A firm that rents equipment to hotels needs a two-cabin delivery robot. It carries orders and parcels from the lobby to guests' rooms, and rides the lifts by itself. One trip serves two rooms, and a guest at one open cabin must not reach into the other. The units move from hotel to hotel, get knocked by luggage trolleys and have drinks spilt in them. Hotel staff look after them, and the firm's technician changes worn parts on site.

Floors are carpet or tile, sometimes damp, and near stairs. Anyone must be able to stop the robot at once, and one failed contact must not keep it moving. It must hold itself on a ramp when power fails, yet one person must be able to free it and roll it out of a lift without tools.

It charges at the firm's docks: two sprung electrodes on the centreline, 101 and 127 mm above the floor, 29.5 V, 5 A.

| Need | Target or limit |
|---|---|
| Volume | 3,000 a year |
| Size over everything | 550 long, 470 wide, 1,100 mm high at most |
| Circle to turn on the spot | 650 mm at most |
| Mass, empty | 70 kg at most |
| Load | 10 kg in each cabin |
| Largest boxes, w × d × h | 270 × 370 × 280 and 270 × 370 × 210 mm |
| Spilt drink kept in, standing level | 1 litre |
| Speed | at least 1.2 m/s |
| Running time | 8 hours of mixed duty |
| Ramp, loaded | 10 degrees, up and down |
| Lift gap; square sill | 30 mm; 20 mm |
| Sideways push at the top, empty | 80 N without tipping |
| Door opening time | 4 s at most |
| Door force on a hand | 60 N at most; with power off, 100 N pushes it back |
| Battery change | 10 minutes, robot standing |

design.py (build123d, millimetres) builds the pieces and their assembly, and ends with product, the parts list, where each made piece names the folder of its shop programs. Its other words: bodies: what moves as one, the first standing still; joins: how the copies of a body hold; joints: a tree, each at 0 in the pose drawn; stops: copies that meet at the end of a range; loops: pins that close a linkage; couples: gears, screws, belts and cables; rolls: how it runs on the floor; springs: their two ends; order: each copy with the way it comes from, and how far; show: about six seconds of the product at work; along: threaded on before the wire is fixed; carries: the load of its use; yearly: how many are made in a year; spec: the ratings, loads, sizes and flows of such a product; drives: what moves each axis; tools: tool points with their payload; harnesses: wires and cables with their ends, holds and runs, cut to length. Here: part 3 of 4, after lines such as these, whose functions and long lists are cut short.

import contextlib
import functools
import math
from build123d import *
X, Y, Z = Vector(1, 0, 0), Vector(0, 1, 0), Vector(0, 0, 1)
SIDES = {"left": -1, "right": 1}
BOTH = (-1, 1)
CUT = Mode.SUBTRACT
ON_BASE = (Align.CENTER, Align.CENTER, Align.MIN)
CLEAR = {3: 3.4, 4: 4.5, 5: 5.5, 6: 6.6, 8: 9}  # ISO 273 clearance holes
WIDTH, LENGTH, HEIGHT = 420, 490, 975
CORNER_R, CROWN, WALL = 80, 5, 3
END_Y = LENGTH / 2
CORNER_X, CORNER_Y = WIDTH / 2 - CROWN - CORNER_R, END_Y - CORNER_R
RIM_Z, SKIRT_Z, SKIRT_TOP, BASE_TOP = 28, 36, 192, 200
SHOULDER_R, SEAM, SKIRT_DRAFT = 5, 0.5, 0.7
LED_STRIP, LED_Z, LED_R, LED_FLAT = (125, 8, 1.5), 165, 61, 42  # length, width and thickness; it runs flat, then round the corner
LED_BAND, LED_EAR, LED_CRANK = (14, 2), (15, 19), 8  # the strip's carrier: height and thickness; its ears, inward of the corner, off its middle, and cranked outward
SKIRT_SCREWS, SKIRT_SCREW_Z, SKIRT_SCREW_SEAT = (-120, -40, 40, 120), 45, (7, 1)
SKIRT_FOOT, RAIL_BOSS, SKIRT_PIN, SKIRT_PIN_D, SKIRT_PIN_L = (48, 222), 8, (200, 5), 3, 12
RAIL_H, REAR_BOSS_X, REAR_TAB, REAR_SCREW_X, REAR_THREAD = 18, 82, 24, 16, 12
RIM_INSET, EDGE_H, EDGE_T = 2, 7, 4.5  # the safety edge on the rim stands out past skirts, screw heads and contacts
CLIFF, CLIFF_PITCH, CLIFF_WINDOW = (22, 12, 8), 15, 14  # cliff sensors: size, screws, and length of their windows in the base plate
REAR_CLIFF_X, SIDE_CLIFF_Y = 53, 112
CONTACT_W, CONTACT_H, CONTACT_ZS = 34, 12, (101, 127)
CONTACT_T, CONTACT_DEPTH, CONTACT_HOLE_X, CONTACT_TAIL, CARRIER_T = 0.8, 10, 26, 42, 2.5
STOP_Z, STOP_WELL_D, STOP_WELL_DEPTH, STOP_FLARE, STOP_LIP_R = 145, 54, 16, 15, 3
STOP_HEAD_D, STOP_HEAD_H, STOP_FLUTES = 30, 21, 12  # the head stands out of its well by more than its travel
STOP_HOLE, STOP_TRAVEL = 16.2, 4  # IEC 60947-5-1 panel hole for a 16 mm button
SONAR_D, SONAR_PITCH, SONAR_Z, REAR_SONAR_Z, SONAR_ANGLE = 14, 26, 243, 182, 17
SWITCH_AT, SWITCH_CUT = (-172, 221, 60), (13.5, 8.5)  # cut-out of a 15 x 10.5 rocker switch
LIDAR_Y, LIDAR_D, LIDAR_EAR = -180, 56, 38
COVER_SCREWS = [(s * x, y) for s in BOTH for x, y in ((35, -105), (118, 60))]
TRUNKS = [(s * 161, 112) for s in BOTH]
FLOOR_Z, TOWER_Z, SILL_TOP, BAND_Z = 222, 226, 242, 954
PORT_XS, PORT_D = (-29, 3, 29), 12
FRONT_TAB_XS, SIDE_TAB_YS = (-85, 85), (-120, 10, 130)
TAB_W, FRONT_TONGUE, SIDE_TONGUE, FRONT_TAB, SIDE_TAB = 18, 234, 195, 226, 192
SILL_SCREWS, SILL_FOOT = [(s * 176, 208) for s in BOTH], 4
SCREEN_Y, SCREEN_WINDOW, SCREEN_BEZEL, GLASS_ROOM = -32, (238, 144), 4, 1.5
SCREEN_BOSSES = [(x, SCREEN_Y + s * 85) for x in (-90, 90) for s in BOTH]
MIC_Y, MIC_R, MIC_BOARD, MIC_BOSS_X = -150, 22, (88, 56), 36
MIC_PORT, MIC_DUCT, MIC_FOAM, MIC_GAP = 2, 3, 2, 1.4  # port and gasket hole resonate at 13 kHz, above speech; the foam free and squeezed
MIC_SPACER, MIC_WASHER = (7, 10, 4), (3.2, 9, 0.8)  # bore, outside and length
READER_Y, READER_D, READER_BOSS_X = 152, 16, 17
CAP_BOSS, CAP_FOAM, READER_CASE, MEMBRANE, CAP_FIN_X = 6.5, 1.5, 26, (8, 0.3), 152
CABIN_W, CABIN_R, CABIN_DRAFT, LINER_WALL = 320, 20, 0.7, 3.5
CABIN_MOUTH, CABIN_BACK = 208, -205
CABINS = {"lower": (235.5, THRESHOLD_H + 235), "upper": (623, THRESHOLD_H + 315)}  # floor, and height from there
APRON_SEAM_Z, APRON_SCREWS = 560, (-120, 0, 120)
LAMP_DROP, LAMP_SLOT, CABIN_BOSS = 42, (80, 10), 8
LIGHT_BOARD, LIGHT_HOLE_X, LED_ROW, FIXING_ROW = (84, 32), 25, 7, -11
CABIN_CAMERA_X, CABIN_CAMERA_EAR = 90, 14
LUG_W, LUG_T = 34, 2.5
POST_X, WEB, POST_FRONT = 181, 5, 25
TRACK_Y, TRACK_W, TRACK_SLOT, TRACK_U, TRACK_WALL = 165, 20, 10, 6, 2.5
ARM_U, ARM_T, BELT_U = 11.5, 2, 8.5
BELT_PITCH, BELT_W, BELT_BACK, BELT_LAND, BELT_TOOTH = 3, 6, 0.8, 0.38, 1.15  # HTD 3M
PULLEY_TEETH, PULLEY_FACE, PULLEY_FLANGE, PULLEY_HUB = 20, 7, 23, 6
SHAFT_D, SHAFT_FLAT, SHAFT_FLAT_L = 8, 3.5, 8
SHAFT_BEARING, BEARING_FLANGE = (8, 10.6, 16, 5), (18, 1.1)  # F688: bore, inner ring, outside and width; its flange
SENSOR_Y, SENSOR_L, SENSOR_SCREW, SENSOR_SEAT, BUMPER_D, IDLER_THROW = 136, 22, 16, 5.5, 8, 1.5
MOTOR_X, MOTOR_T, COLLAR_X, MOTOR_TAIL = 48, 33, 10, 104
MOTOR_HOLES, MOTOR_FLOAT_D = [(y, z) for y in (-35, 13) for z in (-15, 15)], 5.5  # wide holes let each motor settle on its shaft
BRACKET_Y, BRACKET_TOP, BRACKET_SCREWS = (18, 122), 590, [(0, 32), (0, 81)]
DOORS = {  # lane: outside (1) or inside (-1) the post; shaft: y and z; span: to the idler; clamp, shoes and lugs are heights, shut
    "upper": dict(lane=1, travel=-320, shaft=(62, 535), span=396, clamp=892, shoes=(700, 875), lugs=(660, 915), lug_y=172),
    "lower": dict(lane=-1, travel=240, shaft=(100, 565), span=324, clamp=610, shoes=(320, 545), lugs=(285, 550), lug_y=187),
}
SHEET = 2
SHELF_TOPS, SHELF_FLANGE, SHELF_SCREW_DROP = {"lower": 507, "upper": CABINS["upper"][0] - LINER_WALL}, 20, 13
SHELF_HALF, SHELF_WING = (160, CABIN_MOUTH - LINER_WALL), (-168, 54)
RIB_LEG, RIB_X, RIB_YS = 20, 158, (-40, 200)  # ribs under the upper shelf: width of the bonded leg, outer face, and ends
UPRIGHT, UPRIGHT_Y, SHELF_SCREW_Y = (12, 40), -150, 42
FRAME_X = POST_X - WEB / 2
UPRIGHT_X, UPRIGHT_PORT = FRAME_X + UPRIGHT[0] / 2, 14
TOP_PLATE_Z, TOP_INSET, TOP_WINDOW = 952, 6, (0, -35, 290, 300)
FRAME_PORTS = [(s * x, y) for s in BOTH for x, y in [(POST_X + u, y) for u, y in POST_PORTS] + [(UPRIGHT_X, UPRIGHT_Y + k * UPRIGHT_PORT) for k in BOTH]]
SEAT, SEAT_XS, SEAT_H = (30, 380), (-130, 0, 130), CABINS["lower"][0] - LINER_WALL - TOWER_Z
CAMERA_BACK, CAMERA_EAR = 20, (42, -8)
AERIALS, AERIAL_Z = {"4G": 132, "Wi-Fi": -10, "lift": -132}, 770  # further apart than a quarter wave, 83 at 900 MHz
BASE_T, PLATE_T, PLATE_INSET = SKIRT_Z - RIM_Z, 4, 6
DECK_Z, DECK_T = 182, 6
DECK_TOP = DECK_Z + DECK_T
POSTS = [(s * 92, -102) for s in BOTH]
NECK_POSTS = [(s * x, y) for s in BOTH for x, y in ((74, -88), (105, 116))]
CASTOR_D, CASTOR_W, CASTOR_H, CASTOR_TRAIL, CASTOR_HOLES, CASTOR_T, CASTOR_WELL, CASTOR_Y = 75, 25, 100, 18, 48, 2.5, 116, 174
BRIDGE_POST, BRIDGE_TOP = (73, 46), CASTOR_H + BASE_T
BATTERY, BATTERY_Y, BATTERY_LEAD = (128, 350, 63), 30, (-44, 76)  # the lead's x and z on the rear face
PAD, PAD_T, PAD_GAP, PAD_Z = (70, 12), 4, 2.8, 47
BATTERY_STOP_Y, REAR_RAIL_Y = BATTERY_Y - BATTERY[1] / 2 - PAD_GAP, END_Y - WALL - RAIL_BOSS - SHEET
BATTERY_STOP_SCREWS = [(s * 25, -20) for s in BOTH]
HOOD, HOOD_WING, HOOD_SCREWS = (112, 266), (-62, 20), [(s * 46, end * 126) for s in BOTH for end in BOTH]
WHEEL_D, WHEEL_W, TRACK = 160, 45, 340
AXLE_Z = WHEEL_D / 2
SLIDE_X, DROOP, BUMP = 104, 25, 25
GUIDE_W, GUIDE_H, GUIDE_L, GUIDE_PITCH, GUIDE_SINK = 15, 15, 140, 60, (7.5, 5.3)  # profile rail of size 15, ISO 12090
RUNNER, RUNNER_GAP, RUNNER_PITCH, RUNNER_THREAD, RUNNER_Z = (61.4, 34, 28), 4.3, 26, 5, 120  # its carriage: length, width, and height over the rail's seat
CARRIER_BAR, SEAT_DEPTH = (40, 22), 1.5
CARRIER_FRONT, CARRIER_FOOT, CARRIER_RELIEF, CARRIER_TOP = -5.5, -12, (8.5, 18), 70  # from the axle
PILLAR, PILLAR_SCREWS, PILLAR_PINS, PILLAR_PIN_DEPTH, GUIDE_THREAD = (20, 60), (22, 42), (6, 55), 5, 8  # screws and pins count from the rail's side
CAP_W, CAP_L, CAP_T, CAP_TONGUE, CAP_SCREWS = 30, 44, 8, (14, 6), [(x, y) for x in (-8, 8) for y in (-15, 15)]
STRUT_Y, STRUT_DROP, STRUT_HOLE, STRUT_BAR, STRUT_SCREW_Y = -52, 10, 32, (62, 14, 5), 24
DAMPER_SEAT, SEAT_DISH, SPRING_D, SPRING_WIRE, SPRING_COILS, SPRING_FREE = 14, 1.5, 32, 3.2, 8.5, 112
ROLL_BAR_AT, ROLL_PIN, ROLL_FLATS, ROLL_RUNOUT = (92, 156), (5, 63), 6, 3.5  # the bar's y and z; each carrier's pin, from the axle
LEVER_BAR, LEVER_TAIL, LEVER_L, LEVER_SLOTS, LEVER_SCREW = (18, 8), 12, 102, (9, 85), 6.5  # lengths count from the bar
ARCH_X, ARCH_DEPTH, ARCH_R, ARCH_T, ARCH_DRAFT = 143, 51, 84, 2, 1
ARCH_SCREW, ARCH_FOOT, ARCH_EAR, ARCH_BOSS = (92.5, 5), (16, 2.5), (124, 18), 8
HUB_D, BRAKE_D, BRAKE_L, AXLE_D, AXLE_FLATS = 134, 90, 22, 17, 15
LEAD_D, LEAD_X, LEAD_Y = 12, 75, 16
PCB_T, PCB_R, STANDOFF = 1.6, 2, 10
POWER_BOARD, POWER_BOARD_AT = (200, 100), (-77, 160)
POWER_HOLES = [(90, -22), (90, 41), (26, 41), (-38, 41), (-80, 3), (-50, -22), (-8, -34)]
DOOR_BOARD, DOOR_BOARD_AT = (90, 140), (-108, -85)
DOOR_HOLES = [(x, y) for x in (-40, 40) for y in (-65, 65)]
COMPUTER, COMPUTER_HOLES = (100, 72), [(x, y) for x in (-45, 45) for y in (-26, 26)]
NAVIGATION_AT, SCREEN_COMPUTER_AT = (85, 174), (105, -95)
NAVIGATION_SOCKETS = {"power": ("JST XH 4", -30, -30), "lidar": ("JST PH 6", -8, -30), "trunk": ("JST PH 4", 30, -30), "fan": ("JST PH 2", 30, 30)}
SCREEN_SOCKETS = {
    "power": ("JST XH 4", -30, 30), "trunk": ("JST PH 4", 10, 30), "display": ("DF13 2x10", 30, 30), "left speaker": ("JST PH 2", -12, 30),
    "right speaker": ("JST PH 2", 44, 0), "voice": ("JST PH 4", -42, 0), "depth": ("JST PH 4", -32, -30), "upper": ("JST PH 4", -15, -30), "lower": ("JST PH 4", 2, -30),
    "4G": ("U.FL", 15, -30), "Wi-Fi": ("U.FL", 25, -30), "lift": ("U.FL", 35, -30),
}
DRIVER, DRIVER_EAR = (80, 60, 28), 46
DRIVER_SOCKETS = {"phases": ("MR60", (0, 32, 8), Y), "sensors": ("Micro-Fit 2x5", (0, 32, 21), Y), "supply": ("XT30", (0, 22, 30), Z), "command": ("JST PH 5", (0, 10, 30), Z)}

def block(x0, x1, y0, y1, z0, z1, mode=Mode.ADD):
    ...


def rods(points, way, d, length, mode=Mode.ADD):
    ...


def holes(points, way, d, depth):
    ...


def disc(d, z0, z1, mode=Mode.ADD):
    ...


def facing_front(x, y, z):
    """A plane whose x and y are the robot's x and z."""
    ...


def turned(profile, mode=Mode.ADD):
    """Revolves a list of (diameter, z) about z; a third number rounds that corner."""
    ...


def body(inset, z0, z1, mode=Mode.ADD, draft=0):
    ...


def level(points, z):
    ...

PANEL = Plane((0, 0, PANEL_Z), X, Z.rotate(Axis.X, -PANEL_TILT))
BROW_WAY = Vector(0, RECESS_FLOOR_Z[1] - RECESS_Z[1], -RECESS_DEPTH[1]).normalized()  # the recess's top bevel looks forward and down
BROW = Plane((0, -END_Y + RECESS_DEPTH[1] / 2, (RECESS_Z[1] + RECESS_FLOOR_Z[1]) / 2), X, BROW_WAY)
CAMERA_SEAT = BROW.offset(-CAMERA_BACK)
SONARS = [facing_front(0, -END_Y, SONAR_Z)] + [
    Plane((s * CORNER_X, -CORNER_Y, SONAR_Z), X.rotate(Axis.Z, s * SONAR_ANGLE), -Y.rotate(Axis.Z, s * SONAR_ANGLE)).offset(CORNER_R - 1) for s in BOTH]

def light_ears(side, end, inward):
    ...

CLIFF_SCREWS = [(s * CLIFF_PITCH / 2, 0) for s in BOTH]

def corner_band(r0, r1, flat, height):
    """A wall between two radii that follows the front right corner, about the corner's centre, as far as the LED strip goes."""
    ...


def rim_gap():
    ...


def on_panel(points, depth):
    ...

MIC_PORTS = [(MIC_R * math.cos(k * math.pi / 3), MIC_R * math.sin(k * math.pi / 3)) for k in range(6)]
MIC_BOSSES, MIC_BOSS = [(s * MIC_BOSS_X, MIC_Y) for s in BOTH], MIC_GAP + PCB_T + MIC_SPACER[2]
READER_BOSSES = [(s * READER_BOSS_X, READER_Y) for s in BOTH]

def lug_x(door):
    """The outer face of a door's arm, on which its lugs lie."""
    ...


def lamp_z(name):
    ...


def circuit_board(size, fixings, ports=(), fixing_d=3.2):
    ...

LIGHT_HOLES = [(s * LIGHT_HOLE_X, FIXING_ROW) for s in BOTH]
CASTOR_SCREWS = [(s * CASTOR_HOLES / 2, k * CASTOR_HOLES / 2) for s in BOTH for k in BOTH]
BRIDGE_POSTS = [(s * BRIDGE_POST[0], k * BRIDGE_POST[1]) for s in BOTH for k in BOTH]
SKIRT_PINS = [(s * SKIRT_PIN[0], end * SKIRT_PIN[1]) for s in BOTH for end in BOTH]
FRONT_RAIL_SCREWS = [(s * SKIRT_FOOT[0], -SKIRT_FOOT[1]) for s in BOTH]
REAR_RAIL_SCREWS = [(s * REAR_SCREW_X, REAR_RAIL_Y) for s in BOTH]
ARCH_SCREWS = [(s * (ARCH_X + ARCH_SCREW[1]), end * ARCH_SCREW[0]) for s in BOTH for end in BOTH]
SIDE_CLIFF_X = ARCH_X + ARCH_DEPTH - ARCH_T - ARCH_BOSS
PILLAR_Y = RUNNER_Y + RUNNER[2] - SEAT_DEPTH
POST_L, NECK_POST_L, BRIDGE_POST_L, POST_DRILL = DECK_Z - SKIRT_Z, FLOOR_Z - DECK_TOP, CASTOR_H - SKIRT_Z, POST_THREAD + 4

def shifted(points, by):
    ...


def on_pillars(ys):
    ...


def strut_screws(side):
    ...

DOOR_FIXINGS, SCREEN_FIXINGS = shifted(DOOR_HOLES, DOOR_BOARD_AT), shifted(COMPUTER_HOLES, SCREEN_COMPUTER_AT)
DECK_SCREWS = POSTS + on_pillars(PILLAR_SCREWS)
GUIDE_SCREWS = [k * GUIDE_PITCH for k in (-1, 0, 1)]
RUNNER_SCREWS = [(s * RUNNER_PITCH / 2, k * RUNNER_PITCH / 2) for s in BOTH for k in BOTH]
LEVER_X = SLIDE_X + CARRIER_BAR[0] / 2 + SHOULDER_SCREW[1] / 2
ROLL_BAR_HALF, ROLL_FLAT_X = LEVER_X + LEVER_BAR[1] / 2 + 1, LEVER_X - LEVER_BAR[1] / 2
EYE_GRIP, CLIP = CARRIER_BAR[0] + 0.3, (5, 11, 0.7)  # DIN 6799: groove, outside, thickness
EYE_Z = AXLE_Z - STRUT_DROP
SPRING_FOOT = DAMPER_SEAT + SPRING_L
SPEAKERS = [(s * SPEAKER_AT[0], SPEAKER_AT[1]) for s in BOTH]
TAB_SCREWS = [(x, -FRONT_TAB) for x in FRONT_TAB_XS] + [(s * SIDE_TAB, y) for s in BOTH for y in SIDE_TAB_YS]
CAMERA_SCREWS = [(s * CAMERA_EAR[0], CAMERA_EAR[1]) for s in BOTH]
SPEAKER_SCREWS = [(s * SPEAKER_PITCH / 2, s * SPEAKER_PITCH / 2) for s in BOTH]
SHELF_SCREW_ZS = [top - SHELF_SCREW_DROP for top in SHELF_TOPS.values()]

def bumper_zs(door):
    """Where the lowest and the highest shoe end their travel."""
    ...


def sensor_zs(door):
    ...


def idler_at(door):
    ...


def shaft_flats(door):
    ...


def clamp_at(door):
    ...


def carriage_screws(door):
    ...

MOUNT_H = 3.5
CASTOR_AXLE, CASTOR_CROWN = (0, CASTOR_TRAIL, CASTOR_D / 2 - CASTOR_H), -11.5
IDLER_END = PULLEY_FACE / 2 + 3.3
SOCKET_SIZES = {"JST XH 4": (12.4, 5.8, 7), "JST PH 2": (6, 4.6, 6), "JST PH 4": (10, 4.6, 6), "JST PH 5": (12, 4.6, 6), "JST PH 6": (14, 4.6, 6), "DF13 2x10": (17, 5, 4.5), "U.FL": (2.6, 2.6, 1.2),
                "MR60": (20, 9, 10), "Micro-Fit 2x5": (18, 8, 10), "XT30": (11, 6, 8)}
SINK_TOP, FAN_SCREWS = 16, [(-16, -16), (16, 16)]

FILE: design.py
def make_wheel_driver():
    w, l, h = DRIVER
    with BuildPart() as driver:
        Box(w, l, h, align=ON_BASE)
        block(-DRIVER_EAR - 5, DRIVER_EAR + 5, -l / 2, l / 2, 0, PCB_T)
        for y in range(-24, 1, 6):
            block(-w / 2, w / 2, y - 1.5, y + 1.5, h - 5, h, CUT)
        for kind, at, out in DRIVER_SOCKETS.values():
            with Locations(Plane(at, X, out).location):
                Box(*SOCKET_SIZES[kind], align=(Align.CENTER, Align.CENTER, Align.MAX))
        holes([(s * DRIVER_EAR, 0, 0) for s in BOTH], Z, CLEAR[3], PCB_T)
    return driver.part


def make_lidar():
    """Hangs by its ears under the deck, whose underside is z = 0."""
    with BuildPart() as lidar:
        block(-LIDAR_D / 2, LIDAR_D / 2, -LIDAR_D / 2, LIDAR_D / 2, -24, 9)
        fillet(lidar.edges().filter_by(Axis.Z), 8)
        with BuildSketch():
            SlotCenterToCenter(2 * LIDAR_EAR, 12)
        extrude(amount=-3)
        disc(LIDAR_D - 1, 9, FLOOR_Z - 2 - DECK_Z)
        fillet(lidar.edges().sort_by(Axis.Z)[-1], 3)
        holes([(s * LIDAR_EAR, 0, 0) for s in BOTH], -Z, CLEAR[3], 3)
    return lidar.part


SONAR_BACK = -16


def make_sonar():
    """Sender and receiver in rubber sleeves; their faces are z = -0.5."""
    with BuildPart() as sonar:
        block(-22, 22, -8, 8, SONAR_BACK, -6)
        fillet(sonar.edges().filter_by(Axis.Z), 4)
        rods([(s * SONAR_PITCH / 2, 0, -6) for s in BOTH], Z, SONAR_D - 0.1, 5.5)
        chamfer(sonar.edges().group_by(Axis.Z)[-1], 0.4)
    return sonar.part


def make_cliff_sensor():
    """Lies on z = 0 and looks to -y; its lead leaves at +y."""
    with BuildPart() as sensor:
        with BuildSketch():
            RectangleRounded(*CLIFF[:2], 1)
        extrude(amount=CLIFF[2])
        holes(level(CLIFF_SCREWS, 0), Z, 3.2, CLIFF[2])
        holes([(s * 3, -CLIFF[1] / 2, CLIFF[2] / 2) for s in BOTH], Y, 4, 0.5)  # sender and receiver
    return sensor.part


def make_safety_edge():
    with BuildPart() as edge:
        body(RIM_INSET - EDGE_T, SKIRT_Z - SEAM - EDGE_H, SKIRT_Z - SEAM)
        fillet(edge.faces().filter_by(Axis.Z).edges(), 2.5)
        body(RIM_INSET, RIM_Z, SKIRT_Z, CUT)
        rim_gap()
    return edge.part


def make_depth_camera():
    with BuildPart() as camera:
        block(-36, 36, -8, 8, 0, 11)
        fillet(camera.edges().filter_by(Axis.Z), 3)
        block(-CAMERA_EAR[0] - 4, CAMERA_EAR[0] + 4, CAMERA_EAR[1] - 4, CAMERA_EAR[1] + 4, 0, 2)
        rods([(x, 0, 11) for x in PORT_XS], Z, 8, 1)
        holes([(s * CAMERA_EAR[0], CAMERA_EAR[1], 0) for s in BOTH], Z, CLEAR[3], 2)
    return camera.part


def make_cabin_camera():
    with BuildPart() as camera:
        add(circuit_board((2 * CABIN_CAMERA_EAR + 8, 24), [(s * CABIN_CAMERA_EAR, 0) for s in BOTH]))
        block(-7, 7, -12, 7, PCB_T, 7)
        disc(9, 7, PCB_T + CABIN_BOSS + LINER_WALL)
    return camera.part


SCREEN_BOX = (50, 30, -WALL - 8, -WALL - 14)  # the interface board's housing: half sizes, top and bottom
SCREEN_GLASS = [size - 2 * SCREEN_BEZEL for size in SCREEN_WINDOW]


def make_screen_frame():
    with BuildPart() as frame:
        block(-SCREEN_WINDOW[0] / 2 - 6, SCREEN_WINDOW[0] / 2 + 6, -SCREEN_WINDOW[1] / 2 - 6, SCREEN_WINDOW[1] / 2 + 6, SCREEN_BOX[2], -WALL - 1)
        with BuildSketch(Plane.XY.offset(-WALL - 1)):  # the dark border round the glass
            RectangleRounded(*(size - 2 * SEAM for size in SCREEN_WINDOW), 2)
            RectangleRounded(*(size + 2 * GLASS_ROOM for size in SCREEN_GLASS), 1, mode=CUT)
        extrude(amount=WALL)
        block(-SCREEN_BOX[0], SCREEN_BOX[0], -SCREEN_BOX[1], SCREEN_BOX[1], *SCREEN_BOX[2:])
        ears = level(shifted(SCREEN_BOSSES, (0, -SCREEN_Y)), -WALL - CAP_BOSS - PCB_T)
        rods(ears, Z, 18, PCB_T)
        holes(ears, Z, CLEAR[3], PCB_T)
    return frame.part


def make_screen_glass():
    with BuildPart() as glass:
        with BuildSketch(Plane.XY.offset(-WALL - 1)):
            RectangleRounded(*SCREEN_GLASS, 1)
        extrude(amount=WALL)
    return glass.part


def make_reader():
    with BuildPart() as reader:
        disc(READER_D - 0.3, -WALL - 1, -0.3)
        block(-READER_CASE / 2, READER_CASE / 2, -READER_CASE / 2, READER_CASE / 2, -WALL - CAP_BOSS - PCB_T, -WALL - 1)
        with BuildSketch(Plane.XY.offset(-WALL - CAP_BOSS)):
            SlotCenterToCenter(2 * READER_BOSS_X, 8)
            with GridLocations(2 * READER_BOSS_X, 0, 2, 1):
                Circle(CLEAR[3] / 2, mode=CUT)
        extrude(amount=-PCB_T)
    return reader.part


def make_membrane():
    with BuildPart() as membrane:
        disc(MEMBRANE[0], 0, MEMBRANE[1])
    return membrane.part


def make_led_strip():
    with BuildPart() as strip:
        corner_band(LED_R, LED_R + LED_STRIP[2], LED_FLAT, LED_STRIP[1])
    return strip.part


def make_speaker():
    with BuildPart() as speaker:
        with BuildSketch():
            RectangleRounded(40, 40, 4)
        extrude(amount=2)
        turned([(0, 2), (36, 2), (26, 9), (30, 9), (30, 18), (0, 18)])
        turned([(0, 0), (33, 0), (12, 6), (0, 4)], CUT)
        block(-6, 6, 12, 19, 6, 8)  # terminals
        holes(level(SPEAKER_SCREWS, 0), Z, 3.2, 2)
    return speaker.part


def make_aerial():
    with BuildPart() as aerial:
        Box(14, 50, 1.4, align=ON_BASE)
    return aerial.part


STOP_DEEP, STOP_THREAD, STOP_NUT = 34, 9.5, 4
STOP_TABS = [(-4.4, 6.7), (-4.4, -6.7), (4.4, -6.7), (4.4, 6.7)]


def make_stop_button():
    with BuildPart() as stop:
        turned([(0, -STOP_THREAD), (16, -STOP_THREAD), (16, 0), (20, 0), (20, 5, 1.2), (13.2, 5), (13.2, 0.2), (0, 0.2)])
    return stop.part


def make_stop_head():
    with BuildPart() as head:
        turned([(0, STOP_TRAVEL + 0.2), (13.1, STOP_TRAVEL + 0.2), (13.1, 11), (STOP_HEAD_D, 11, 1), (STOP_HEAD_D, STOP_HEAD_H, 1.5), (0, STOP_HEAD_H)])
        with PolarLocations(STOP_HEAD_D / 2 + 2, STOP_FLUTES, 180 / STOP_FLUTES):  # a grip for the twist that frees it
            Cylinder(2.8, STOP_HEAD_H, align=ON_BASE, mode=CUT)
    return head.part


def make_stop_nut():
    """As it stands behind a 2 mm panel."""
    with BuildPart() as nut:
        disc(20, -2 - STOP_NUT, -2)
        disc(16, -2 - STOP_NUT, -2, CUT)
        with PolarLocations(10, 12):
            Cylinder(1, 4 * STOP_NUT, mode=CUT)
    return nut.part


def make_stop_contacts():
    with BuildPart() as contacts:
        block(-10, 10, -10, 10, -STOP_THREAD - 6, -STOP_THREAD)
        fillet(contacts.edges().filter_by(Axis.Z), 2)
        for s in BOTH:
            block(s * 0.15, s * 8.65, -8.9, 8.9, 6 - STOP_DEEP, -STOP_THREAD - 6)
        for x, y in STOP_TABS:
            block(x - 1.4, x + 1.4, y - 0.25, y + 0.25, -STOP_DEEP, 6 - STOP_DEEP)
    return contacts.part


def make_power_switch():
    """One end of its rocker is run, the middle is off, and the other end frees the brakes for pushing."""
    with BuildPart() as switch:
        Box(*SWITCH_CUT, 10.5, align=(Align.CENTER, Align.CENTER, Align.MAX))
        Box(15, 10.5, 1.5, align=ON_BASE)
        with BuildSketch(Plane.XZ):
            Polygon((-5.5, 1.5), (5.5, 1.5), (5.5, 4), (0, 2.4), (-5.5, 2), align=None)
            for s in BOTH:  # barbs behind the panel
                Polygon(*[(s * (SWITCH_CUT[0] / 2 + u), z) for u, z in ((0, -2), (0, -6), (0.5, -2))][::s], align=None)
        extrude(amount=3, both=True)
    return switch.part


# ---------------------------------------------------------------- where each copy goes, in the order of assembly
# Screws of the chassis, frame and door drives, set screws too, go in with medium thread locker; those next to plastic have a nylon patch.

PLACES, BODIES, JOINS, BENCH = {}, {"frame": []}, [], [[]]
JOINTS, STOPS, LOOPS, COUPLES, SPRINGS, DRIVES, WHEELS, TIES = [], [], [], [], [], [], [], {}
BAY_Z, BAY_TOP, HOOD_TOP, LINER_BACK = SHELF_TOPS["lower"], SHELF_TOPS["upper"] - SHEET, BRIDGE_TOP + SHEET, CABIN_BACK - LINER_WALL
UPRIGHT_BACK, POST_OUTSIDE = UPRIGHT_Y + UPRIGHT[1] / 2, POST_X + WEB / 2
TRUNK_TIES, SPEAKER_TIES, DISPLAY_TIES, CABIN_TIES = (260, 365, 470), (325, 470), (590, 715, 840), (670, 750, 830)
MOUNTS = {  # adhesive tie mounts by the copy that carries them: name, place, way up, way of the bundle, its thickness
    "Battery hood-1": [("hood rear", (0, 72, HOOD_TOP), Z, Y, 11), ("hood front", (0, -58, HOOD_TOP), Z, Y, 11),
                       *((f"{hand} wing", (s * LEAD_X, HOOD_WING[0], HOOD_TOP), Z, Y, 9.5) for hand, s in SIDES.items())],
    "Pillar-2": [("pillar", (SLIDE_X, PILLAR_Y + PILLAR[1], 125), Y, X, 2)],
    **{f"Wheel arch-{k}": [(f"{hand} arch", Vector(s * ARCH_X, ARCH_R + ARCH_T, 95) + X.rotate(Axis.Z, s * ARCH_DRAFT) * (s * 37), Y.rotate(Axis.Z, s * ARCH_DRAFT), Z, 2.6)]
       for k, (hand, s) in enumerate(SIDES.items(), 1)},
    "Castor bridge-1": [("bridge", (0, -142, BRIDGE_TOP), Z, Y, 5)],
    "Top cap-1": [("cap", on_panel([(-30, 90)], WALL)[0], -PANEL.z_dir, PANEL.y_dir, 2)],
    "Screen frame-1": [("screen", on_panel([(-66, SCREEN_Y)], -SCREEN_BOX[2])[0], -PANEL.z_dir, PANEL.y_dir, 2)],
    "Front skirt-1": [(f"front {hand}", (s * 72, WALL - END_Y, 142), Y, X, d) for (hand, s), d in zip(SIDES.items(), (2, 5))],
    "Rear skirt-1": [(f"rear {hand}", (s * 72, END_Y - WALL, 112), -Y, X, d) for (hand, s), d in zip(SIDES.items(), (6, 2))],
    "Left post-1": [*((f"power {k}", (-FRAME_X, 112, z), X, Z, 6) for k, z in enumerate(TRUNK_TIES, 1)),
                    ("lower foot", (-FRAME_X, 132, 545), X, Z, 3)],
    "Right post-1": [*((f"data {k}", (FRAME_X, 112, z), -X, Z, 4) for k, z in enumerate(TRUNK_TIES, 1)),
                     ("upper foot", (POST_OUTSIDE, 126, 518), X, Z, 3), ("upper front", (POST_OUTSIDE, 58, 504), X, Y, 3)],
    "Shelf-1": [("power bay", (-140, 35, BAY_Z), Z, Y, 6), ("data bay", (140, 35, BAY_Z), Z, Y, 4), ("lower bay", (-115, 35, BAY_Z), Z, Y, 3),
                ("bay right", (100, 5, BAY_Z), Z, X, 3), ("bay left", (-45, 5, BAY_Z), Z, X, 3), ("link", (0, -85, BAY_Z), Z, X, 4)],
    "Shelf-2": [("ceiling left", (-120, -95, BAY_TOP), -Z, X, 2), ("ceiling right", (20, -80, BAY_TOP), -Z, X, 2)],
    "Upright-1": [(f"left speaker {k}", (-UPRIGHT_X, UPRIGHT_BACK, z), Y, Z, 2) for k, z in enumerate((*SPEAKER_TIES, 560), 1)],

    "Upright-2": [(f"right speaker {k}", (UPRIGHT_X, UPRIGHT_BACK, z), Y, Z, 2) for k, z in enumerate(SPEAKER_TIES, 1)]
                 + [(f"display {k}", (UPRIGHT_X, UPRIGHT_BACK, z), Y, Z, 5.4) for k, z in enumerate(DISPLAY_TIES, 1)],
    "Tower floor-1": [(f"floor {hand}", (s * 70, -212, TOWER_Z), Z, X, 3) for hand, s in SIDES.items()],
    "Lower liner-1": [("sonar high", (-100, LINER_BACK, 445), -Y, Z, 4), ("sonar low", (-100, LINER_BACK, 300), -Y, Z, 4),
                      ("lower lamp", (-70, LINER_BACK, 430), -Y, Z, 2), ("lower camera", (130, LINER_BACK, 440), -Y, Z, 2.8)],
    "Upper liner-1": [(f"{name} {k}", (x, LINER_BACK, z), -Y, Z, d) for name, xs, d in (("lamp", (-100, -70, -40), 2), ("depth", (58, 58, 58), 2.8), ("camera", (86, 88, 90), 2.8), ("voice", (30, 30, 30), 2.8))
                      for k, (x, z) in enumerate(zip(xs, CABIN_TIES), 1)]
                     + [("4G tie", (AERIALS["4G"], LINER_BACK, 650), -Y, Z, 2.4)] + [(f"{radio} tie", (AERIALS[radio] + 22, LINER_BACK, 705), -Y, X, 2) for radio in ("Wi-Fi", "lift")],
}


def place(name, where=Location(), body="frame"):
    PLACES.setdefault(name, []).append(where.location if isinstance(where, Plane) else where)
    copy = f"{name}-{len(PLACES[name])}"
    BODIES.setdefault(body, []).append(copy)
    return copy


def put(what, way=None, travel=60, **words):
    BENCH[-1].append({"put": what, **({"from": list(way), "travel": travel} if way else {}), **words})


def fit(name, where=Location(), way=None, travel=60, body="frame", join=None, **words):
    """Places one copy and puts it in from way; join is the copy that it is joined to, and how."""
    copy = place(name, where, body)
    put([copy], way, travel, **words)
    if join:
        JOINS.append([copy, *join])
    stick_mounts(copy)
    return copy


def stick_mounts(copy):
    for tie, at, up, along, d in MOUNTS.get(copy, []):
        mount = fit("Tie mount", Plane(at, along, up), up, 6, join=(copy, "glue"))  # self-adhesive, like pads, gaskets, aerials and heat sinks
        TIES[tie] = {"tie": mount, "at": list(Vector(at) + up * (MOUNT_H + d / 2 + 0.2)), "along": list(along)}


def screws(name, points, way, body="frame", travel=0):
    """Screws whose heads bear at the points and look along way."""
    put([place(name, Plane(Vector(p), z_dir=way), body) for p in points], way, travel or float(name.split("x")[-1]) + 2)


def clinch(d, sheet, points, way, body="frame"):
    """Self-clinching nuts that stand on the sheet at the points and look along way."""
    nuts = [place(f"Clinch nut M{d}", Plane(Vector(p), z_dir=way), body) for p in points]
    put(nuts, way, 6)
    JOINS.extend([nut, sheet, "press"] for nut in nuts)


def on_plane(plane, points, z):
    return [plane.from_local_coords(p) for p in level(points, z)]


@contextlib.contextmanager
def group(name, way=None, travel=60, **words):
    """Builds a sub-assembly aside, then puts it in."""
    BENCH.append([])
    yield
    steps = BENCH.pop()
    BENCH[-1].append({"group": name, "steps": steps})
    put([f"@{name}"], way, travel, **words)


def joint(name, kind, on, at, axis, **words):
    JOINTS.append({"name": name, "type": kind, "on": on, "moves": name, "at": list(at), "axis": list(axis), **words})


def fit_bearing(name, s):
    """Pressed in from its pulley's side, up to its flange."""
    door = DOORS[name]
    out = X * (s * door["lane"])
    seat = Plane((s * POST_X, *door["shaft"]), Y, out).offset(WEB / 2 + BEARING_FLANGE[1] - SHAFT_BEARING[3])
    inner, outer = place("Bearing 688 inner ring", seat, f"{name} shaft"), place("Bearing 688 outer ring", seat)
    put([inner, outer], out, 25)
    JOINS.extend([[outer, "Right post-1" if s > 0 else "Left post-1", "press"], [inner, f"{name.title()} shaft-1", "press"]])  # a push fit on the h6 shaft


def on_standoffs(name, at, fixings, z):
    if z == BRIDGE_TOP:  # the shelf has its own, clinched in
        put([place("Standoff", Pos(x, y, z)) for x, y in shifted(fixings, at)], Z, 10)
    copy = fit(name, Pos(*at, z + STANDOFF), Z, 100)
    screws("Screw M3x6", level(shifted(fixings, at), z + STANDOFF + PCB_T), Z)
    return copy


def build_slide(hand, s):
    """A pillar with its bush, rail and wheel carrier."""
    slide, x = f"{hand} suspension", s * SLIDE_X
    seat = Plane((x, PILLAR_Y + SEAT_DEPTH, SKIRT_Z + POST_L / 2), Z, -Y)
    runner = Plane((x, seat.origin.Y, RUNNER_Z), Z, -Y)
    pillar = fit("Pillar", Pos(x, PILLAR_Y, SKIRT_Z))
    fit("Flanged bush", Plane((x + s * PILLAR[0] / 2, *ROLL_BAR_AT), Y, X * s), X * s, 15, join=(pillar, "press"))
    rail, carriage = place("Guide rail", seat), place("Guide carriage", runner, slide)
    put([rail, carriage], -Y, 20)
    for at, aside in zip(on_plane(seat, [(u, 0) for u in GUIDE_SCREWS], GUIDE_H - GUIDE_SINK[1]), ({}, {"aside": {carriage: [0, 0, BUMP]}}, {})):
        fit("Cap screw M4x16", Plane(at, z_dir=-Y), -Y, 35, **aside)
    fit("Wheel carrier", Pos(x, 0, AXLE_Z), -Y, 20, slide)
    screws("Cap screw M4x25", on_plane(runner, RUNNER_SCREWS, seat.origin.Y - CARRIER_FRONT), -Y, slide)
    joint(slide, "slide", "frame", runner.offset(GUIDE_H).origin, Z, range=[-DROOP, BUMP])


def build_anti_roll_bar():
    """The bar turns with the left lever, and twists as far as the right one differs."""
    middle = Vector(0, *ROLL_BAR_AT)
    way = (Vector(0, *ROLL_PIN) + Z * AXLE_Z - middle).normalized()
    up = way.cross(X)
    bar = fit("Anti-roll bar", Plane(middle, X, up), X, 2 * ROLL_BAR_HALF + 80, "left lever")
    for hand, s in SIDES.items():
        lever, slide, hub = f"{hand} lever", f"{hand} suspension", Plane(middle + X * (s * LEVER_X), way, -X)
        pin = Vector(s * (SLIDE_X + CARRIER_BAR[0] / 2), *ROLL_PIN) + Z * AXLE_Z
        fit("Anti-roll lever", hub, X * s, 20, lever, join=(bar, "clamp"))
        screws("Cap screw M4x16", [hub.from_local_coords((-LEVER_SCREW, LEVER_BAR[0] / 2))], up, lever)
        screws("Shoulder screw 6x10", [pin], X * s, slide, 25)
        LOOPS.append({"between": [lever, slide], "type": "slot", "at": [hub.origin.X, pin.Y, pin.Z], "axis": list(X), "along": list(way)})
    joint("left lever", "hinge", "frame", middle - X * SLIDE_X, X)
    joint("right lever", "hinge", "left lever", middle + X * SLIDE_X, X, flexes=bar, range=[-10, 10])  # at 10 degrees and 22 N m it lifts the other wheel against its spring


def build_wheel(hand, s):
    """The hub motor and its clamp come from below, through the base plate, and leave that way."""
    slide, wheel = f"{hand} suspension", f"{hand} wheel"
    middle, clamp = Plane((s * TRACK / 2, 0, AXLE_Z), -Y, X * s), Plane((s * SLIDE_X, 0, AXLE_Z - AXLE_FLATS / 2), X, -Z)
    stator, lead, hub, tyre = [place(name, middle, body) for name, body in (("Stator", slide), ("Motor lead", slide), ("Hub", wheel), ("Tyre", wheel))]
    put([stator, lead, hub, tyre], -Z, WHEEL_D)
    fit("Axle clamp", clamp, -Z, body=slide)
    screws("Cap screw M6x20", on_plane(clamp, CAP_SCREWS, CAP_TONGUE[1] + CAP_T), -Z, slide, 60)  # 4 N m; the clamp bears on the axle's flat
    joint(wheel, "hinge", slide, middle.origin, X)
    WHEELS.append([wheel, tyre])
    # Direct drive at 1 N m an amp; the driver gives 15 A at most. 1.5 m/s is 179 of the 235 rpm that the pack's voltage allows.
    DRIVES.append({"joint": wheel, "by": [stator, hub], "rated": 8, "peak": 15, "speed": 1074, "brake": True})


def fit_cliff_sensor(seat):
    fit("Cliff sensor", seat, seat.z_dir, 20)
    screws("Tapping screw 2.9x16", on_plane(seat, CLIFF_SCREWS, CLIFF[2]), seat.z_dir)


SIDE_CLIFFS = {s: Plane((s * SIDE_CLIFF_X, SIDE_CLIFF_Y, SKIRT_SCREW_Z), -Y * s, -X * s) for s in BOTH}
REAR_CLIFFS = {s: facing_front(s * REAR_CLIFF_X, REAR_RAIL_Y, SKIRT_SCREW_Z) for s in BOTH}


def build_arches():
    for hand, s in SIDES.items():
        with group(f"{hand} arch", Z, 200):
            fit("Wheel arch", Plane((s * ARCH_X, 0, SKIRT_Z), Y * s, X * s))
            fit_cliff_sensor(SIDE_CLIFFS[s])
    screws("Screw M4x8", level(ARCH_SCREWS, SKIRT_Z + ARCH_FOOT[1]), Z)


def build_strut(hand, s):
    """It is pinned in the carrier's fork with the wheel hanging; its bar bears up against the deck."""
    slide, x = f"{hand} suspension", s * SLIDE_X
    strut, head = Plane((x, STRUT_Y, DECK_Z), X, -Z), Plane((x - s * CARRIER_BAR[0] / 2, STRUT_Y, EYE_Z), Y, X * s)
    top = Plane(strut.origin, Y, -Z)
    with group(f"{hand} strut", Z, 130):
        bar, tube, rod = place("Damper bar", top), place("Damper body", top, f"{hand} damper"), place("Damper rod", strut, f"{hand} stroke")
        put([bar, tube, rod])
        spring = fit("Suspension spring", strut.offset(DAMPER_SEAT), -Z, 110)
        fit("Spring seat", strut.offset(SPRING_FOOT), body=f"{hand} stroke", path=[[0, 0, SEAT_DISH + 0.1], [0, SPRING_D, 0]])
    fit("Damper pin", head, body=slide, path=[[-s * 2 * EYE_GRIP, 0, 0], [0, LENGTH, 0]])
    fit(f"E-clip {CLIP[0]}", head.offset(EYE_GRIP + 0.05), -Y, 14, slide)
    joint(f"{hand} damper", "hinge", "frame", strut.origin, Y)
    joint(f"{hand} stroke", "slide", f"{hand} damper", strut.origin, -Z)
    LOOPS.append({"between": [f"{hand} stroke", slide], "at": [x, STRUT_Y, EYE_Z], "axis": list(X)})
    STOPS.extend({"joint": slide, "at": end, "between": [rod, tube]} for end in (-DROOP, BUMP))
    SPRINGS.append({"copy": spring, "from": [f"{hand} damper", list(strut.offset(DAMPER_SEAT).origin)], "to": [f"{hand} stroke", list(strut.offset(SPRING_FOOT).origin)]})


def build_bridge(name, end):
    posts = shifted(BRIDGE_POSTS, (0, end * CASTOR_Y))
    with group(f"{name} bridge", Z, 200):
        fit("Castor bridge", Plane((0, end * CASTOR_Y, CASTOR_H), X * end, Z))
        put([place("Bridge post", Pos(*at, SKIRT_Z)) for at in posts], -Z)
        screws("Screw M8x20", level(posts, BRIDGE_TOP), Z)
        for hand, s in SIDES.items():
            top, swivel, wheel = Pos(s * CORNER_X, end * CASTOR_Y, CASTOR_H), f"{name} {hand} swivel", f"{name} {hand} castor"
            axle = top * Location(CASTOR_AXLE, (0, 90, 0))
            unit = [place("Castor plate", top), place("Castor fork", top, swivel), place("Castor wheel", axle, wheel)]
            put(unit, -Z)
            screws("Screw M6x10", level(shifted(CASTOR_SCREWS, (s * CORNER_X, end * CASTOR_Y)), CASTOR_H - CASTOR_T), -Z, travel=CASTOR_H + 10)
            joint(swivel, "hinge", "frame", top.position, Z)
            joint(wheel, "hinge", swivel, axle.position, X)
            WHEELS.append([wheel, unit[2]])
    screws("Countersunk screw M8x20", level(posts, RIM_Z), -Z)


def build_chassis():
    plate = fit("Base plate", Pos(0, 0, RIM_Z))
    for at in SKIRT_PINS + on_pillars(PILLAR_PINS):
        fit("Spring pin", Pos(*at, RIM_Z + SKIRT_PIN_L), Z, 14, join=(plate, "press"))
    rim = fit("Rim", Location(), -Z, 20, join=(plate, "glue"))
    fit("Safety edge", Location(), Z, 20, join=(rim, "glue"))
    with group("battery stop", Z):
        stop = fit("Battery stop", Pos(0, BATTERY_STOP_Y, SKIRT_Z))
        fit("Battery pad", Plane((0, BATTERY_STOP_Y, PAD_Z + 2 * PLATE_T), X, Y), Y, 10, join=(stop, "glue"))
    screws("Screw M4x10", level(shifted(BATTERY_STOP_SCREWS, (0, BATTERY_STOP_Y)), SKIRT_Z + PLATE_T), Z)
    with group("front rail", Z):
        rail = fit("Front rail", Pos(0, WALL - END_Y, SKIRT_Z))
        clinch(3, rail, [(x, WALL + SHEET - END_Y, SKIRT_SCREW_Z) for x in SKIRT_SCREWS], Y)
    screws("Screw M4x8", level(FRONT_RAIL_SCREWS, SKIRT_Z + SHEET), Z)
    build_bridge("front", -1)
    build_bridge("rear", 1)
    fit("Battery hood", Pos(0, 0, BRIDGE_TOP), Z)
    screws("Screw M4x8", level(HOOD_SCREWS, HOOD_TOP), Z)
    for hand, s in SIDES.items():
        with group(f"{hand} slide", Z, 200):
            build_slide(hand, s)
    put([place("Post", Pos(*at, SKIRT_Z)) for at in POSTS], Z, 160)
    screws("Countersunk screw M8x20", level(DECK_SCREWS, RIM_Z), -Z)
    build_anti_roll_bar()
    for hand, s in SIDES.items():
        build_wheel(hand, s)
    build_arches()
    for s in BOTH:
        on_standoffs("Wheel driver", (s * LEAD_X, -CASTOR_Y), [(k * DRIVER_EAR, 0) for k in BOTH], BRIDGE_TOP)
    on_standoffs("Power board", POWER_BOARD_AT, POWER_HOLES, BRIDGE_TOP)
    computer = on_standoffs("Navigation computer", NAVIGATION_AT, COMPUTER_HOLES, BRIDGE_TOP)
    fit("Heat sink", Pos(*NAVIGATION_AT, BRIDGE_TOP + STANDOFF), Z, join=(computer, "glue"))
    fit("Fan", Pos(*NAVIGATION_AT, BRIDGE_TOP + STANDOFF + SINK_TOP), Z)
    fit("Fan guard", Pos(*NAVIGATION_AT, BRIDGE_TOP + STANDOFF + SINK_TOP + 10), Z)
    screws("Screw M3x16", level(shifted(FAN_SCREWS, NAVIGATION_AT), BRIDGE_TOP + STANDOFF + SINK_TOP + 11), Z)


def build_corner_lights(shell, end):
    for s in BOTH:
        corner = Plane((s * CORNER_X, end * CORNER_Y, LED_Z), X * s, -Z * (s * end))
        with group(f"corner light {len(PLACES.get('LED strip', [])) + 1}", -Y * end, 240):
            carrier = fit("Light carrier", corner)
            fit("LED strip", corner, (X * s + Y * end).normalized(), 20, join=(carrier, "glue"))
        screws("Tapping screw 2.9x9.5", light_ears(s, end, LED_BAND[1]), -Y * end)
        fit("Right lens" if s != end else "Left lens", Rot(0, 0, 90 + 90 * end), Y * end, join=(shell, "glue"))


STOP_SEAT, REAR_SONAR = Plane((0, END_Y - STOP_WELL_DEPTH, STOP_Z), X, Y), Plane((0, END_Y - 0.5, REAR_SONAR_Z), -X, Y)


def build_skirts():
    """They go on last, and so come off first: two screws free the rear one, with the robot on its wheels, and the battery slides out."""
    fit("Battery", Pos(0, BATTERY_Y, SKIRT_Z), Y, 400)
    with group("front skirt", -Y, 260):
        build_corner_lights(fit("Front skirt"), -1)
        put([place("Contact", Pos(0, -END_Y - CONTACT_T, z)) for z in CONTACT_ZS], Y, 260)
        carrier = facing_front(0, CONTACT_DEPTH - END_Y, sum(CONTACT_ZS) / 2)
        fit("Contact carrier", carrier, Y, 260)
        screws("Tapping screw 2.9x9.5", [(s * CONTACT_HOLE_X, carrier.origin.Y + CARRIER_T, z) for s in BOTH for z in CONTACT_ZS], Y)
    screws("Screw M3x8", [(x, SKIRT_SCREW_SEAT[1] - END_Y, SKIRT_SCREW_Z) for x in SKIRT_SCREWS], -Y)
    with group("rear skirt", Y, 260):
        shell = fit("Rear skirt")
        build_corner_lights(shell, 1)
        put([place("Stop button", STOP_SEAT), place("Stop head", STOP_SEAT, "stop")], Y)
        fit("Stop nut", STOP_SEAT.offset(2 - WALL), -Y, 230)
        fit("Stop contacts", STOP_SEAT, -Y, 230)
        fit("Sonar", REAR_SONAR, -Y, 260, join=(shell, "glue"))
        fit("Power switch", Plane(SWITCH_AT, X, Y), Y, join=(shell, "snap"))
        with group("rear rail", -Y, 260):
            rail = fit("Rear rail", facing_front(0, REAR_RAIL_Y + SHEET, RIM_Z))
            fit("Battery pad", facing_front(0, REAR_RAIL_Y, PAD_Z), -Y, 10, join=(rail, "glue"))
        screws("Tapping screw 2.9x9.5", [(s * REAR_BOSS_X, REAR_RAIL_Y, SKIRT_SCREW_Z) for s in BOTH], -Y)
        for seat in REAR_CLIFFS.values():
            fit_cliff_sensor(seat)
    screws("Screw M4x10", level(shifted(REAR_RAIL_SCREWS, (0, SHEET)), RIM_Z + BASE_T / 2), Y)
    joint("stop", "slide", "frame", STOP_SEAT.origin, -Y, range=[0, STOP_TRAVEL])


def build_deck():
    for hand, s in SIDES.items():
        build_strut(hand, s)
    with group("deck", Z):
        fit("Deck", Pos(0, 0, DECK_Z))
        put([place("Neck post", Pos(*at, DECK_TOP)) for at in NECK_POSTS], Z)
        screws("Screw M8x16", level(NECK_POSTS, DECK_Z), -Z)
        fit("Lidar", Pos(0, LIDAR_Y, DECK_Z), -Z)
        screws("Screw M3x8", [(s * LIDAR_EAR, LIDAR_Y, DECK_Z - 3) for s in BOTH], -Z)
    screws("Screw M8x16", level(DECK_SCREWS, DECK_TOP), Z)
    screws("Screw M6x12", level(strut_screws(-1) + strut_screws(1), DECK_Z - STRUT_BAR[2]), -Z, travel=DECK_Z)
    fit("Base cover", Location(), Z)
    screws("Screw M4x16", level(COVER_SCREWS, BASE_TOP), Z)


def web(door, s, y, z, u=0, x_dir=Y):
    """A plane on a door's side of a post, u from the web's middle."""
    return Plane((s * POST_X, y, z), x_dir, X * (s * door["lane"])).offset(u)


def build_door_post(hand, s):
    """A post with the shoes, stops and idlers of both doors, and the end switches of one."""
    post = place(f"{hand.title()} post", Pos(s * POST_X, 0, TOWER_Z))
    put([post])
    for name, door in reversed(DOORS.items()):
        out, leaf = X * (s * door["lane"]), f"{name} door"
        wheel = web(door, s, *idler_at(door), BELT_U, Y.cross(out))
        clinch(5, post, [wheel.from_local_coords((0, IDLER_THROW, -BELT_U - WEB / 2))], -out)
        if door["lane"] == s:
            put([place("End switch", web(door, s, SENSOR_Y, z, WEB / 2)) for z in sensor_zs(door)], out, 20)
            screws("Screw M3x10", [web(door, s, SENSOR_Y, z - SENSOR_SCREW, WEB / 2 + SENSOR_SEAT).origin for z in sensor_zs(door)], out)
        shoes = [place("Shoe", web(door, s, TRACK_Y, z), leaf) for z in door["shoes"]]
        bumpers = [place("Bumper", web(door, s, TRACK_Y, z, WEB / 2)) for z in bumper_zs(door)]
        put(shoes, Z * door["lane"], 360)
        put(bumpers, out, 20)
        IDLERS[name, s] = place("Idler", web(door, s, *idler_at(door), BELT_U, Z), f"{hand} {name} idler")
        put([IDLERS[name, s], place("Idler sleeve", wheel)], out, 20)
        screws("Countersunk screw M5x20", [wheel.from_local_coords((0, IDLER_THROW, IDLER_END))], out)
        joint(f"{hand} {name} idler", "hinge", "frame", wheel.origin, X)
        if s > 0:
            STOPS.extend({"joint": leaf, "at": end, "between": [shoe, bumper]} for end, shoe, bumper in zip(sorted((0, door["travel"])), shoes, bumpers))
    fit_bearing("lower", s)
    stick_mounts(post)


IDLERS, PULLEYS = {}, {}


def build_carriage(name, hand, s):
    """The belt goes round both wheels and into the open clamp; the arm then shuts the clamp and joins it to the shoes."""
    door, leaf = DOORS[name], f"{name} door"
    out = X * (s * door["lane"])
    clamp = fit("Belt clamp", web(door, s, *clamp_at(door)), out, 20, leaf)
    belt = fit(f"{name.title()} belt", Plane((s * (POST_X + door["lane"] * BELT_U), *door["shaft"]), Z, X), in_place="threaded")
    with group(f"{hand} {name} arm", out, 5):
        arm = fit(f"{name.title()} arm", Plane(web(door, s, TRACK_Y, door["clamp"], ARM_U + ARM_T / 2).origin, Y, X), body=leaf)
        clinch(3, arm, [(s * (lug_x(door) - ARM_T), door["lug_y"], z) for z in door["lugs"]], -X * s, leaf)
    screws("Low-head screw 3x10", [web(door, s, y, z, ARM_U + ARM_T).origin for y, z in carriage_screws(door)], out, leaf)
    COUPLES.append({"follows": f"{hand} {name} idler", "drive": f"{name} shaft", "between": [IDLERS[name, s], PULLEYS[name, s]], "belt": belt})
    COUPLES.append({"follows": f"{name} shaft", "drive": leaf, "ratio": 360 / (PULLEY_TEETH * BELT_PITCH), "between": [PULLEYS[name, s], clamp], "belt": belt})  # the shaft drives the door


def build_pulleys(name):
    door, shaft = DOORS[name], f"{name} shaft"
    for s in BOTH:
        PULLEYS[name, s] = fit("Pulley", Plane((s * POST_X, *door["shaft"]), Z, X * (s * door["lane"])).offset(BELT_U), X * s, 30, shaft)
    screws("Set screw M4x5", [Vector(x, *door["shaft"]) + Z * (SHAFT_FLAT + 5) for x in shaft_flats(door)], Z, shaft)


def fit_shelf(top):
    shelf, z = fit("Shelf", Pos(0, 0, top)), top - SHELF_SCREW_DROP
    for s in BOTH:
        clinch(4, shelf, [(s * (FRAME_X - SHEET), y, z) for y in (UPRIGHT_Y, SHELF_SCREW_Y)], -X * s)
    clinch(4, shelf, [(x, SHELF_HALF[1] - SHEET, z) for x in APRON_SCREWS], -Y)
    return shelf


def build_bay():
    """The shelf between the cabins, with both door motors and the tower's boards."""
    shelf = fit_shelf(BAY_Z)
    clinch(4, shelf, level(BRACKET_SCREWS, BAY_Z - SHEET), -Z)
    standoffs = [place("Clinch standoff", Pos(*at, BAY_Z - SHEET)) for at in DOOR_FIXINGS + SCREEN_FIXINGS]
    put(standoffs, -Z, 14)
    JOINS.extend([standoff, shelf, "press"] for standoff in standoffs)
    fit("Motor bracket", Pos(0, 0, BAY_Z), Z)
    screws("Screw M4x6", level(BRACKET_SCREWS, BAY_Z + SHEET), Z)
    for name, door in DOORS.items():
        lane, leaf, shaft = door["lane"], f"{name} door", f"{name} shaft"
        at = Pos(lane * (MOTOR_X - MOTOR_T / 2), *door["shaft"])
        motor = [place("Door motor", at), place("Motor output", at * Rot(0, 0, 90 - 90 * lane), shaft)]
        put(motor, Z, 100)
        fit(shaft.capitalize(), Pos(0, *door["shaft"]), X * lane, 260, shaft)
        joint(leaf, "slide", "frame", (0, TRACK_Y, door["clamp"]), Z, range=sorted((0, door["travel"])))
        joint(shaft, "hinge", "frame", (0, *door["shaft"]), X)
        # 120 rpm at 60 mm a turn. The door board limits the current to 40 N, and reverses when the encoder shows a stall.
        # Without power the worm wheel's clutch slips at 63 N on the door, so that a hand can push it back.
        DRIVES.append({"joint": leaf, "by": motor, "rated": 40, "peak": 40, "speed": 120, "brake": True})
    build_pulleys("lower")
    on_standoffs("Door board", DOOR_BOARD_AT, DOOR_HOLES, BAY_Z)
    computer = on_standoffs("Screen computer", SCREEN_COMPUTER_AT, COMPUTER_HOLES, BAY_Z)
    fit("Heat sink", Pos(*SCREEN_COMPUTER_AT, BAY_Z + STANDOFF), Z, join=(computer, "glue"))


def shelf_screws(z):
    for s in BOTH:
        screws("Screw M4x10", [(s * (POST_X + WEB / 2), SHELF_SCREW_Y, z)], X * s)
        screws("Screw M4x16", [(s * (FRAME_X + UPRIGHT[0]), UPRIGHT_Y, z)], X * s)


def build_tower_frame():
    build_bay()
    for hand, s in SIDES.items():
        with group(f"{hand} post", X * s):
            build_door_post(hand, s)
        fit("Upright", Pos(s * UPRIGHT_X, UPRIGHT_Y, TOWER_Z), X * s)
    shelf_screws(SHELF_SCREW_ZS[0])
    for s in BOTH:
        fit_bearing("upper", s)
    build_pulleys("upper")
    for name, door in DOORS.items():  # each motor is screwed fast only now, where its shaft holds it
        screws("Flange screw M4x8", [(door["lane"] * (MOTOR_X + SHEET), y, z) for y, z in shifted(MOTOR_HOLES, door["shaft"])], X * door["lane"])
        for hand, s in SIDES.items():
            build_carriage(name, hand, s)
    with group("upper shelf", -Y, 420):
        shelf = fit_shelf(SHELF_TOPS["upper"])
        for s in BOTH:
            fit("Shelf rib", Plane((s * RIB_X, sum(RIB_YS) / 2, BAY_TOP), X * s, Z), -Z, 30, join=(shelf, "glue"))  # structural epoxy
    shelf_screws(SHELF_SCREW_ZS[1])
    with group("tower floor", -Z):
        floor = fit("Tower floor", Pos(0, 0, FLOOR_Z))
        for at in TRUNKS:
            fit("Floor grommet", Pos(*at, FLOOR_Z), Z, 10, join=(floor, "snap"))
        for x in SEAT_XS:
            fit("Cabin seat", Pos(x, 0, TOWER_Z), Z, 10, join=(floor, "glue"))
        for at in SPEAKERS:
            fit("Speaker", Pos(*at, TOWER_Z), Z)
            screws("Screw M3x6", level(shifted(SPEAKER_SCREWS, at), TOWER_Z + 2), Z)
    screws("Screw M5x16", level(FRAME_PORTS, FLOOR_Z), -Z)
    with group("top plate", Z):
        plate = fit("Top plate", Pos(0, 0, TOP_PLATE_Z))
        clinch(4, plate, level(TAB_SCREWS, TOP_PLATE_Z), -Z)
        clinch(3, plate, on_plane(CAMERA_SEAT, CAMERA_SCREWS, -SHEET), -BROW_WAY)
        fit("Depth camera", CAMERA_SEAT, BROW_WAY, 20)
        screws("Screw M3x6", on_plane(CAMERA_SEAT, CAMERA_SCREWS, 2), BROW_WAY)
    screws("Screw M5x12", level(FRAME_PORTS, TOP_PLATE_Z + SHEET), Z)


def behind_cabin(x, z):
    """A board on the bosses behind a liner, looking into the cabin."""
    return Plane((x, LINER_BACK - CABIN_BOSS - PCB_T, z), -X, Y)


def build_cabin(name):
    z = lamp_z(name)
    with group(f"{name} cabin", Y, 480):
        tub = fit(f"{name.title()} liner")
        fit("Threshold", Pos(0, CABIN_MOUTH, CABINS[name][0]), Y, 20, join=(tub, "glue"))  # solvent cement, which makes the cabin a tight tray
        fit("Lamp window", facing_front(0, LINER_BACK, z), -Y, 20, join=(tub, "glue"))
        fit("Light board", behind_cabin(0, z - LED_ROW), -Y, 20)
        screws("Tapping screw 2.9x9.5", on_plane(behind_cabin(0, z - LED_ROW), LIGHT_HOLES, 0), -Y)
        fit("Cabin camera", behind_cabin(CABIN_CAMERA_X, z), -Y, 20)
        screws("Tapping screw 2.9x9.5", [behind_cabin(CABIN_CAMERA_X + s * CABIN_CAMERA_EAR, z).origin for s in BOTH], -Y)
        if name == "upper":
            for x in AERIALS.values():
                fit("Aerial", facing_front(x, LINER_BACK, AERIAL_Z), -Y, 20, join=(tub, "glue"))
    screws("Screw M4x8", [(x, CABIN_MOUTH, SHELF_TOPS[name] - SHELF_SCREW_DROP) for x in APRON_SCREWS], Y)


def build_cap():
    cap, down, tips = fit("Top cap"), -PANEL.z_dir, WALL + CAP_BOSS
    fit("Screen gasket", PANEL.location * Pos(0, SCREEN_Y, -WALL - CAP_FOAM), down, 30, join=(cap, "glue"))
    put([place(name, PANEL.location * Pos(0, SCREEN_Y)) for name in ("Screen frame", "Screen glass")], down, 30)
    stick_mounts("Screen frame-1")
    for at in on_panel(shifted(MIC_PORTS, (0, MIC_Y)), WALL):
        fit("Membrane", Plane(at, X, down), down, 30, join=(cap, "glue"))
    microphones = Plane(on_panel([(0, MIC_Y)], WALL + MIC_GAP)[0], X, down)
    fit("Microphone gasket", PANEL.location * Pos(0, MIC_Y, -WALL - MIC_FOAM), down, 30, join=(cap, "glue"))  # squeezed by 30%
    fit("Microphone board", microphones, down, 30)
    for name, depth in (("Spacer", MIC_GAP + PCB_T), ("Washer M3", MIC_BOSS)):
        put([place(name, Plane(at, X, down)) for at in on_panel(MIC_BOSSES, WALL + depth)], down, 30)
    screws("Tapping screw 2.9x8", on_panel(MIC_BOSSES, WALL + MIC_BOSS + MIC_WASHER[2]), down)
    fit("Reader gasket", PANEL.location * Pos(0, READER_Y, -WALL - CAP_FOAM), down, 30, join=(cap, "glue"))
    fit("Reader", PANEL.location * Pos(0, READER_Y), down, 30)
    screws("Tapping screw 2.9x8", on_panel(SCREEN_BOSSES + READER_BOSSES, tips + PCB_T), down)
    JOINS.extend([[cap, "Top plate-1", "snap"], ["Screen glass-1", "Screen frame-1", "glue"]])


def build_covers():
    tabs = TOP_PLATE_Z + SHEET + WALL
    fit("Sill", Location(), Y, 80)
    screws("Screw M4x8", level(SILL_SCREWS, TOWER_Z + SILL_FOOT), Z)
    for name in CABINS:
        door = DOORS[name]
        fit(f"{name.title()} door", Location(), Y, 100, f"{name} door")
        for s in BOTH:
            screws("Screw M3x6", [(s * (lug_x(door) + LUG_T), door["lug_y"], z) for z in door["lugs"]], X * s, f"{name} door")
    with group("front shell", path=[[0, 0, 5], [0, -120, 0]]):
        shell = fit("Front shell")
        fit("Port window", Plane(BROW.origin + Y * WALL, X, -BROW_WAY), Y, 100, join=(shell, "glue"))
        for seat in SONARS:
            fit("Sonar", seat, -seat.z_dir, 100, join=(shell, "glue"))
    screws("Screw M4x8", [(x, -FRONT_TAB, tabs) for x in FRONT_TAB_XS], Z)
    for hand, s in SIDES.items():
        fit(f"{hand.title()} wall", path=[[0, 0, 5], [s * 60, 0, 0]])
        screws("Screw M4x8", [(s * SIDE_TAB, y, tabs) for y in SIDE_TAB_YS], Z)
    with group("cap", Z):
        build_cap()


build_chassis()
build_deck()
with group("tower frame", Z):
    build_tower_frame()
screws("Screw M8x16", level(NECK_POSTS, TOWER_Z), Z)
for cabin in CABINS:
    build_cabin(cabin)
build_covers()
build_skirts()

# ---------------------------------------------------------------- wiring
# Rails, all from the 25.6 V pack, which has its own 30 A fuse; a shunt on the power board counts its charge, and its thermistor is read there:
#   VDRIVE  25.6 V, 15 A, through relays K1 and K2 in series, each fed by its own NC contact of the stop button; a resistor, switched across K2 by K4, precharges the rail
#           VLEFT and VRIGHT, 7 A each at rated torque and full speed, limited to 9 A and fused 10 A, to the wheel drivers
#           VDOOR, 0.7 A, fused 2 A, through relays K4 and K3 in series, to the door board's two DRV8871
#   VLOGIC  25.6 V, 1.5 A, fused 3 A, through the power switch at run; each of the two boards makes its own 12 V (3 A), 5 V (0.5 A) and 3.3 V of it
#           Both shut down under 23 V, which leaves a flat pack the charge to free the brakes
#   VRELEASE 25.6 V, 1.2 A, from the same fuse through the power switch at push, to the drivers' brake release inputs and a buzzer; it needs no relay or controller, and all else is then off
#   DOCK    29.5 V, 5 A, from the contacts through a 10 A fuse and a diode into the pack: a flat or switched-off robot charges, and the contacts are never live
# The stop button drops RUN_A and RUN_B at once. Within 10 ms K3 and K4 cut the doors; the drivers ramp down and set the brakes, and a second later K1 and K2 open.
# No mains comes on board. Against static, one plated fixing of the power board ties the frame to ground.
# Hub motors with Halls, encoders, thermistors and brakes: wheel drivers, by the motor cables; the drivers hang on CAN.
# Door motors with encoders, end switches, cabin lamps, front sonars: door board, which the power trunk reaches.
# Stop button, power switch, corner lights, rear sonar, rear cliff sensors: power board, by one plug for each skirt.
# Safety edge and side cliff sensors: power board, by the floor leads; on a touch, a drop or a broken lead its controller halts the wheels. Lidar and fan: navigation computer.
# Screen, cameras, speakers, aerials, and the microphone board with the reader: screen computer, which the data trunk reaches.

HARNESSES = []
COLOURS = ["white", "yellow", "green", "blue", "orange", "grey", "violet", "brown"]
BASE_STEP, TOWER_STEP, CABIN_STEP = "Fan guard-1", "@tower frame", "@upper cabin"


def end(on, by, at, out, row=X, **words):
    return {"on": on, "by": by, "at": list(Vector(at)), "out": list(out), "row": list(row), **words}


def board_end(board, ref, copy=1, **words):
    return {"board": f"{board} board-{copy}", "ref": ref, **words}


def computer_end(name, socket, **words):
    at, sockets, z = (NAVIGATION_AT, NAVIGATION_SOCKETS, BRIDGE_TOP) if name == "Navigation" else (SCREEN_COMPUTER_AT, SCREEN_SOCKETS, BAY_Z)
    kind, x, y = sockets[socket]
    return end(f"{name} computer-1", kind, (at[0] + x, at[1] + y, z + STANDOFF + PCB_T + SOCKET_SIZES[kind][2]), Z, keyed="by label and length", **words)


def colour(net, k):
    return "black" if net == "GND" else "red" if net[0] in "+V" else COLOURS[k % len(COLOURS)]


def wires(a, b, nets, size="AWG26", amps=0.1, first=1):
    """One wire a net, from pin first onward at end a and from pin 1 onward at end b."""
    return [[net, f"{a}.{first + k}", f"{b}.{1 + k}", f"{size} {colour(net, k)}", amps] for k, net in enumerate(nets.split()) if net != "-"]


def cable(a, b, kind, d, nets, amps=0.1, first=1):
    return {"kind": kind, "d": d, "from": a, "to": b, "cores": [[net, str(first + k - 1), str(k), colour(net, k), amps] for k, net in enumerate(nets.split(), 1) if net != "-"]}


def tied(name, heights, slack=2):
    """A run up a row of evenly spaced ties."""
    return [stop for k in range(len(heights)) for stop in (abs(heights[1] - heights[0]) + slack, f"{name} {k + 1}")][1:]
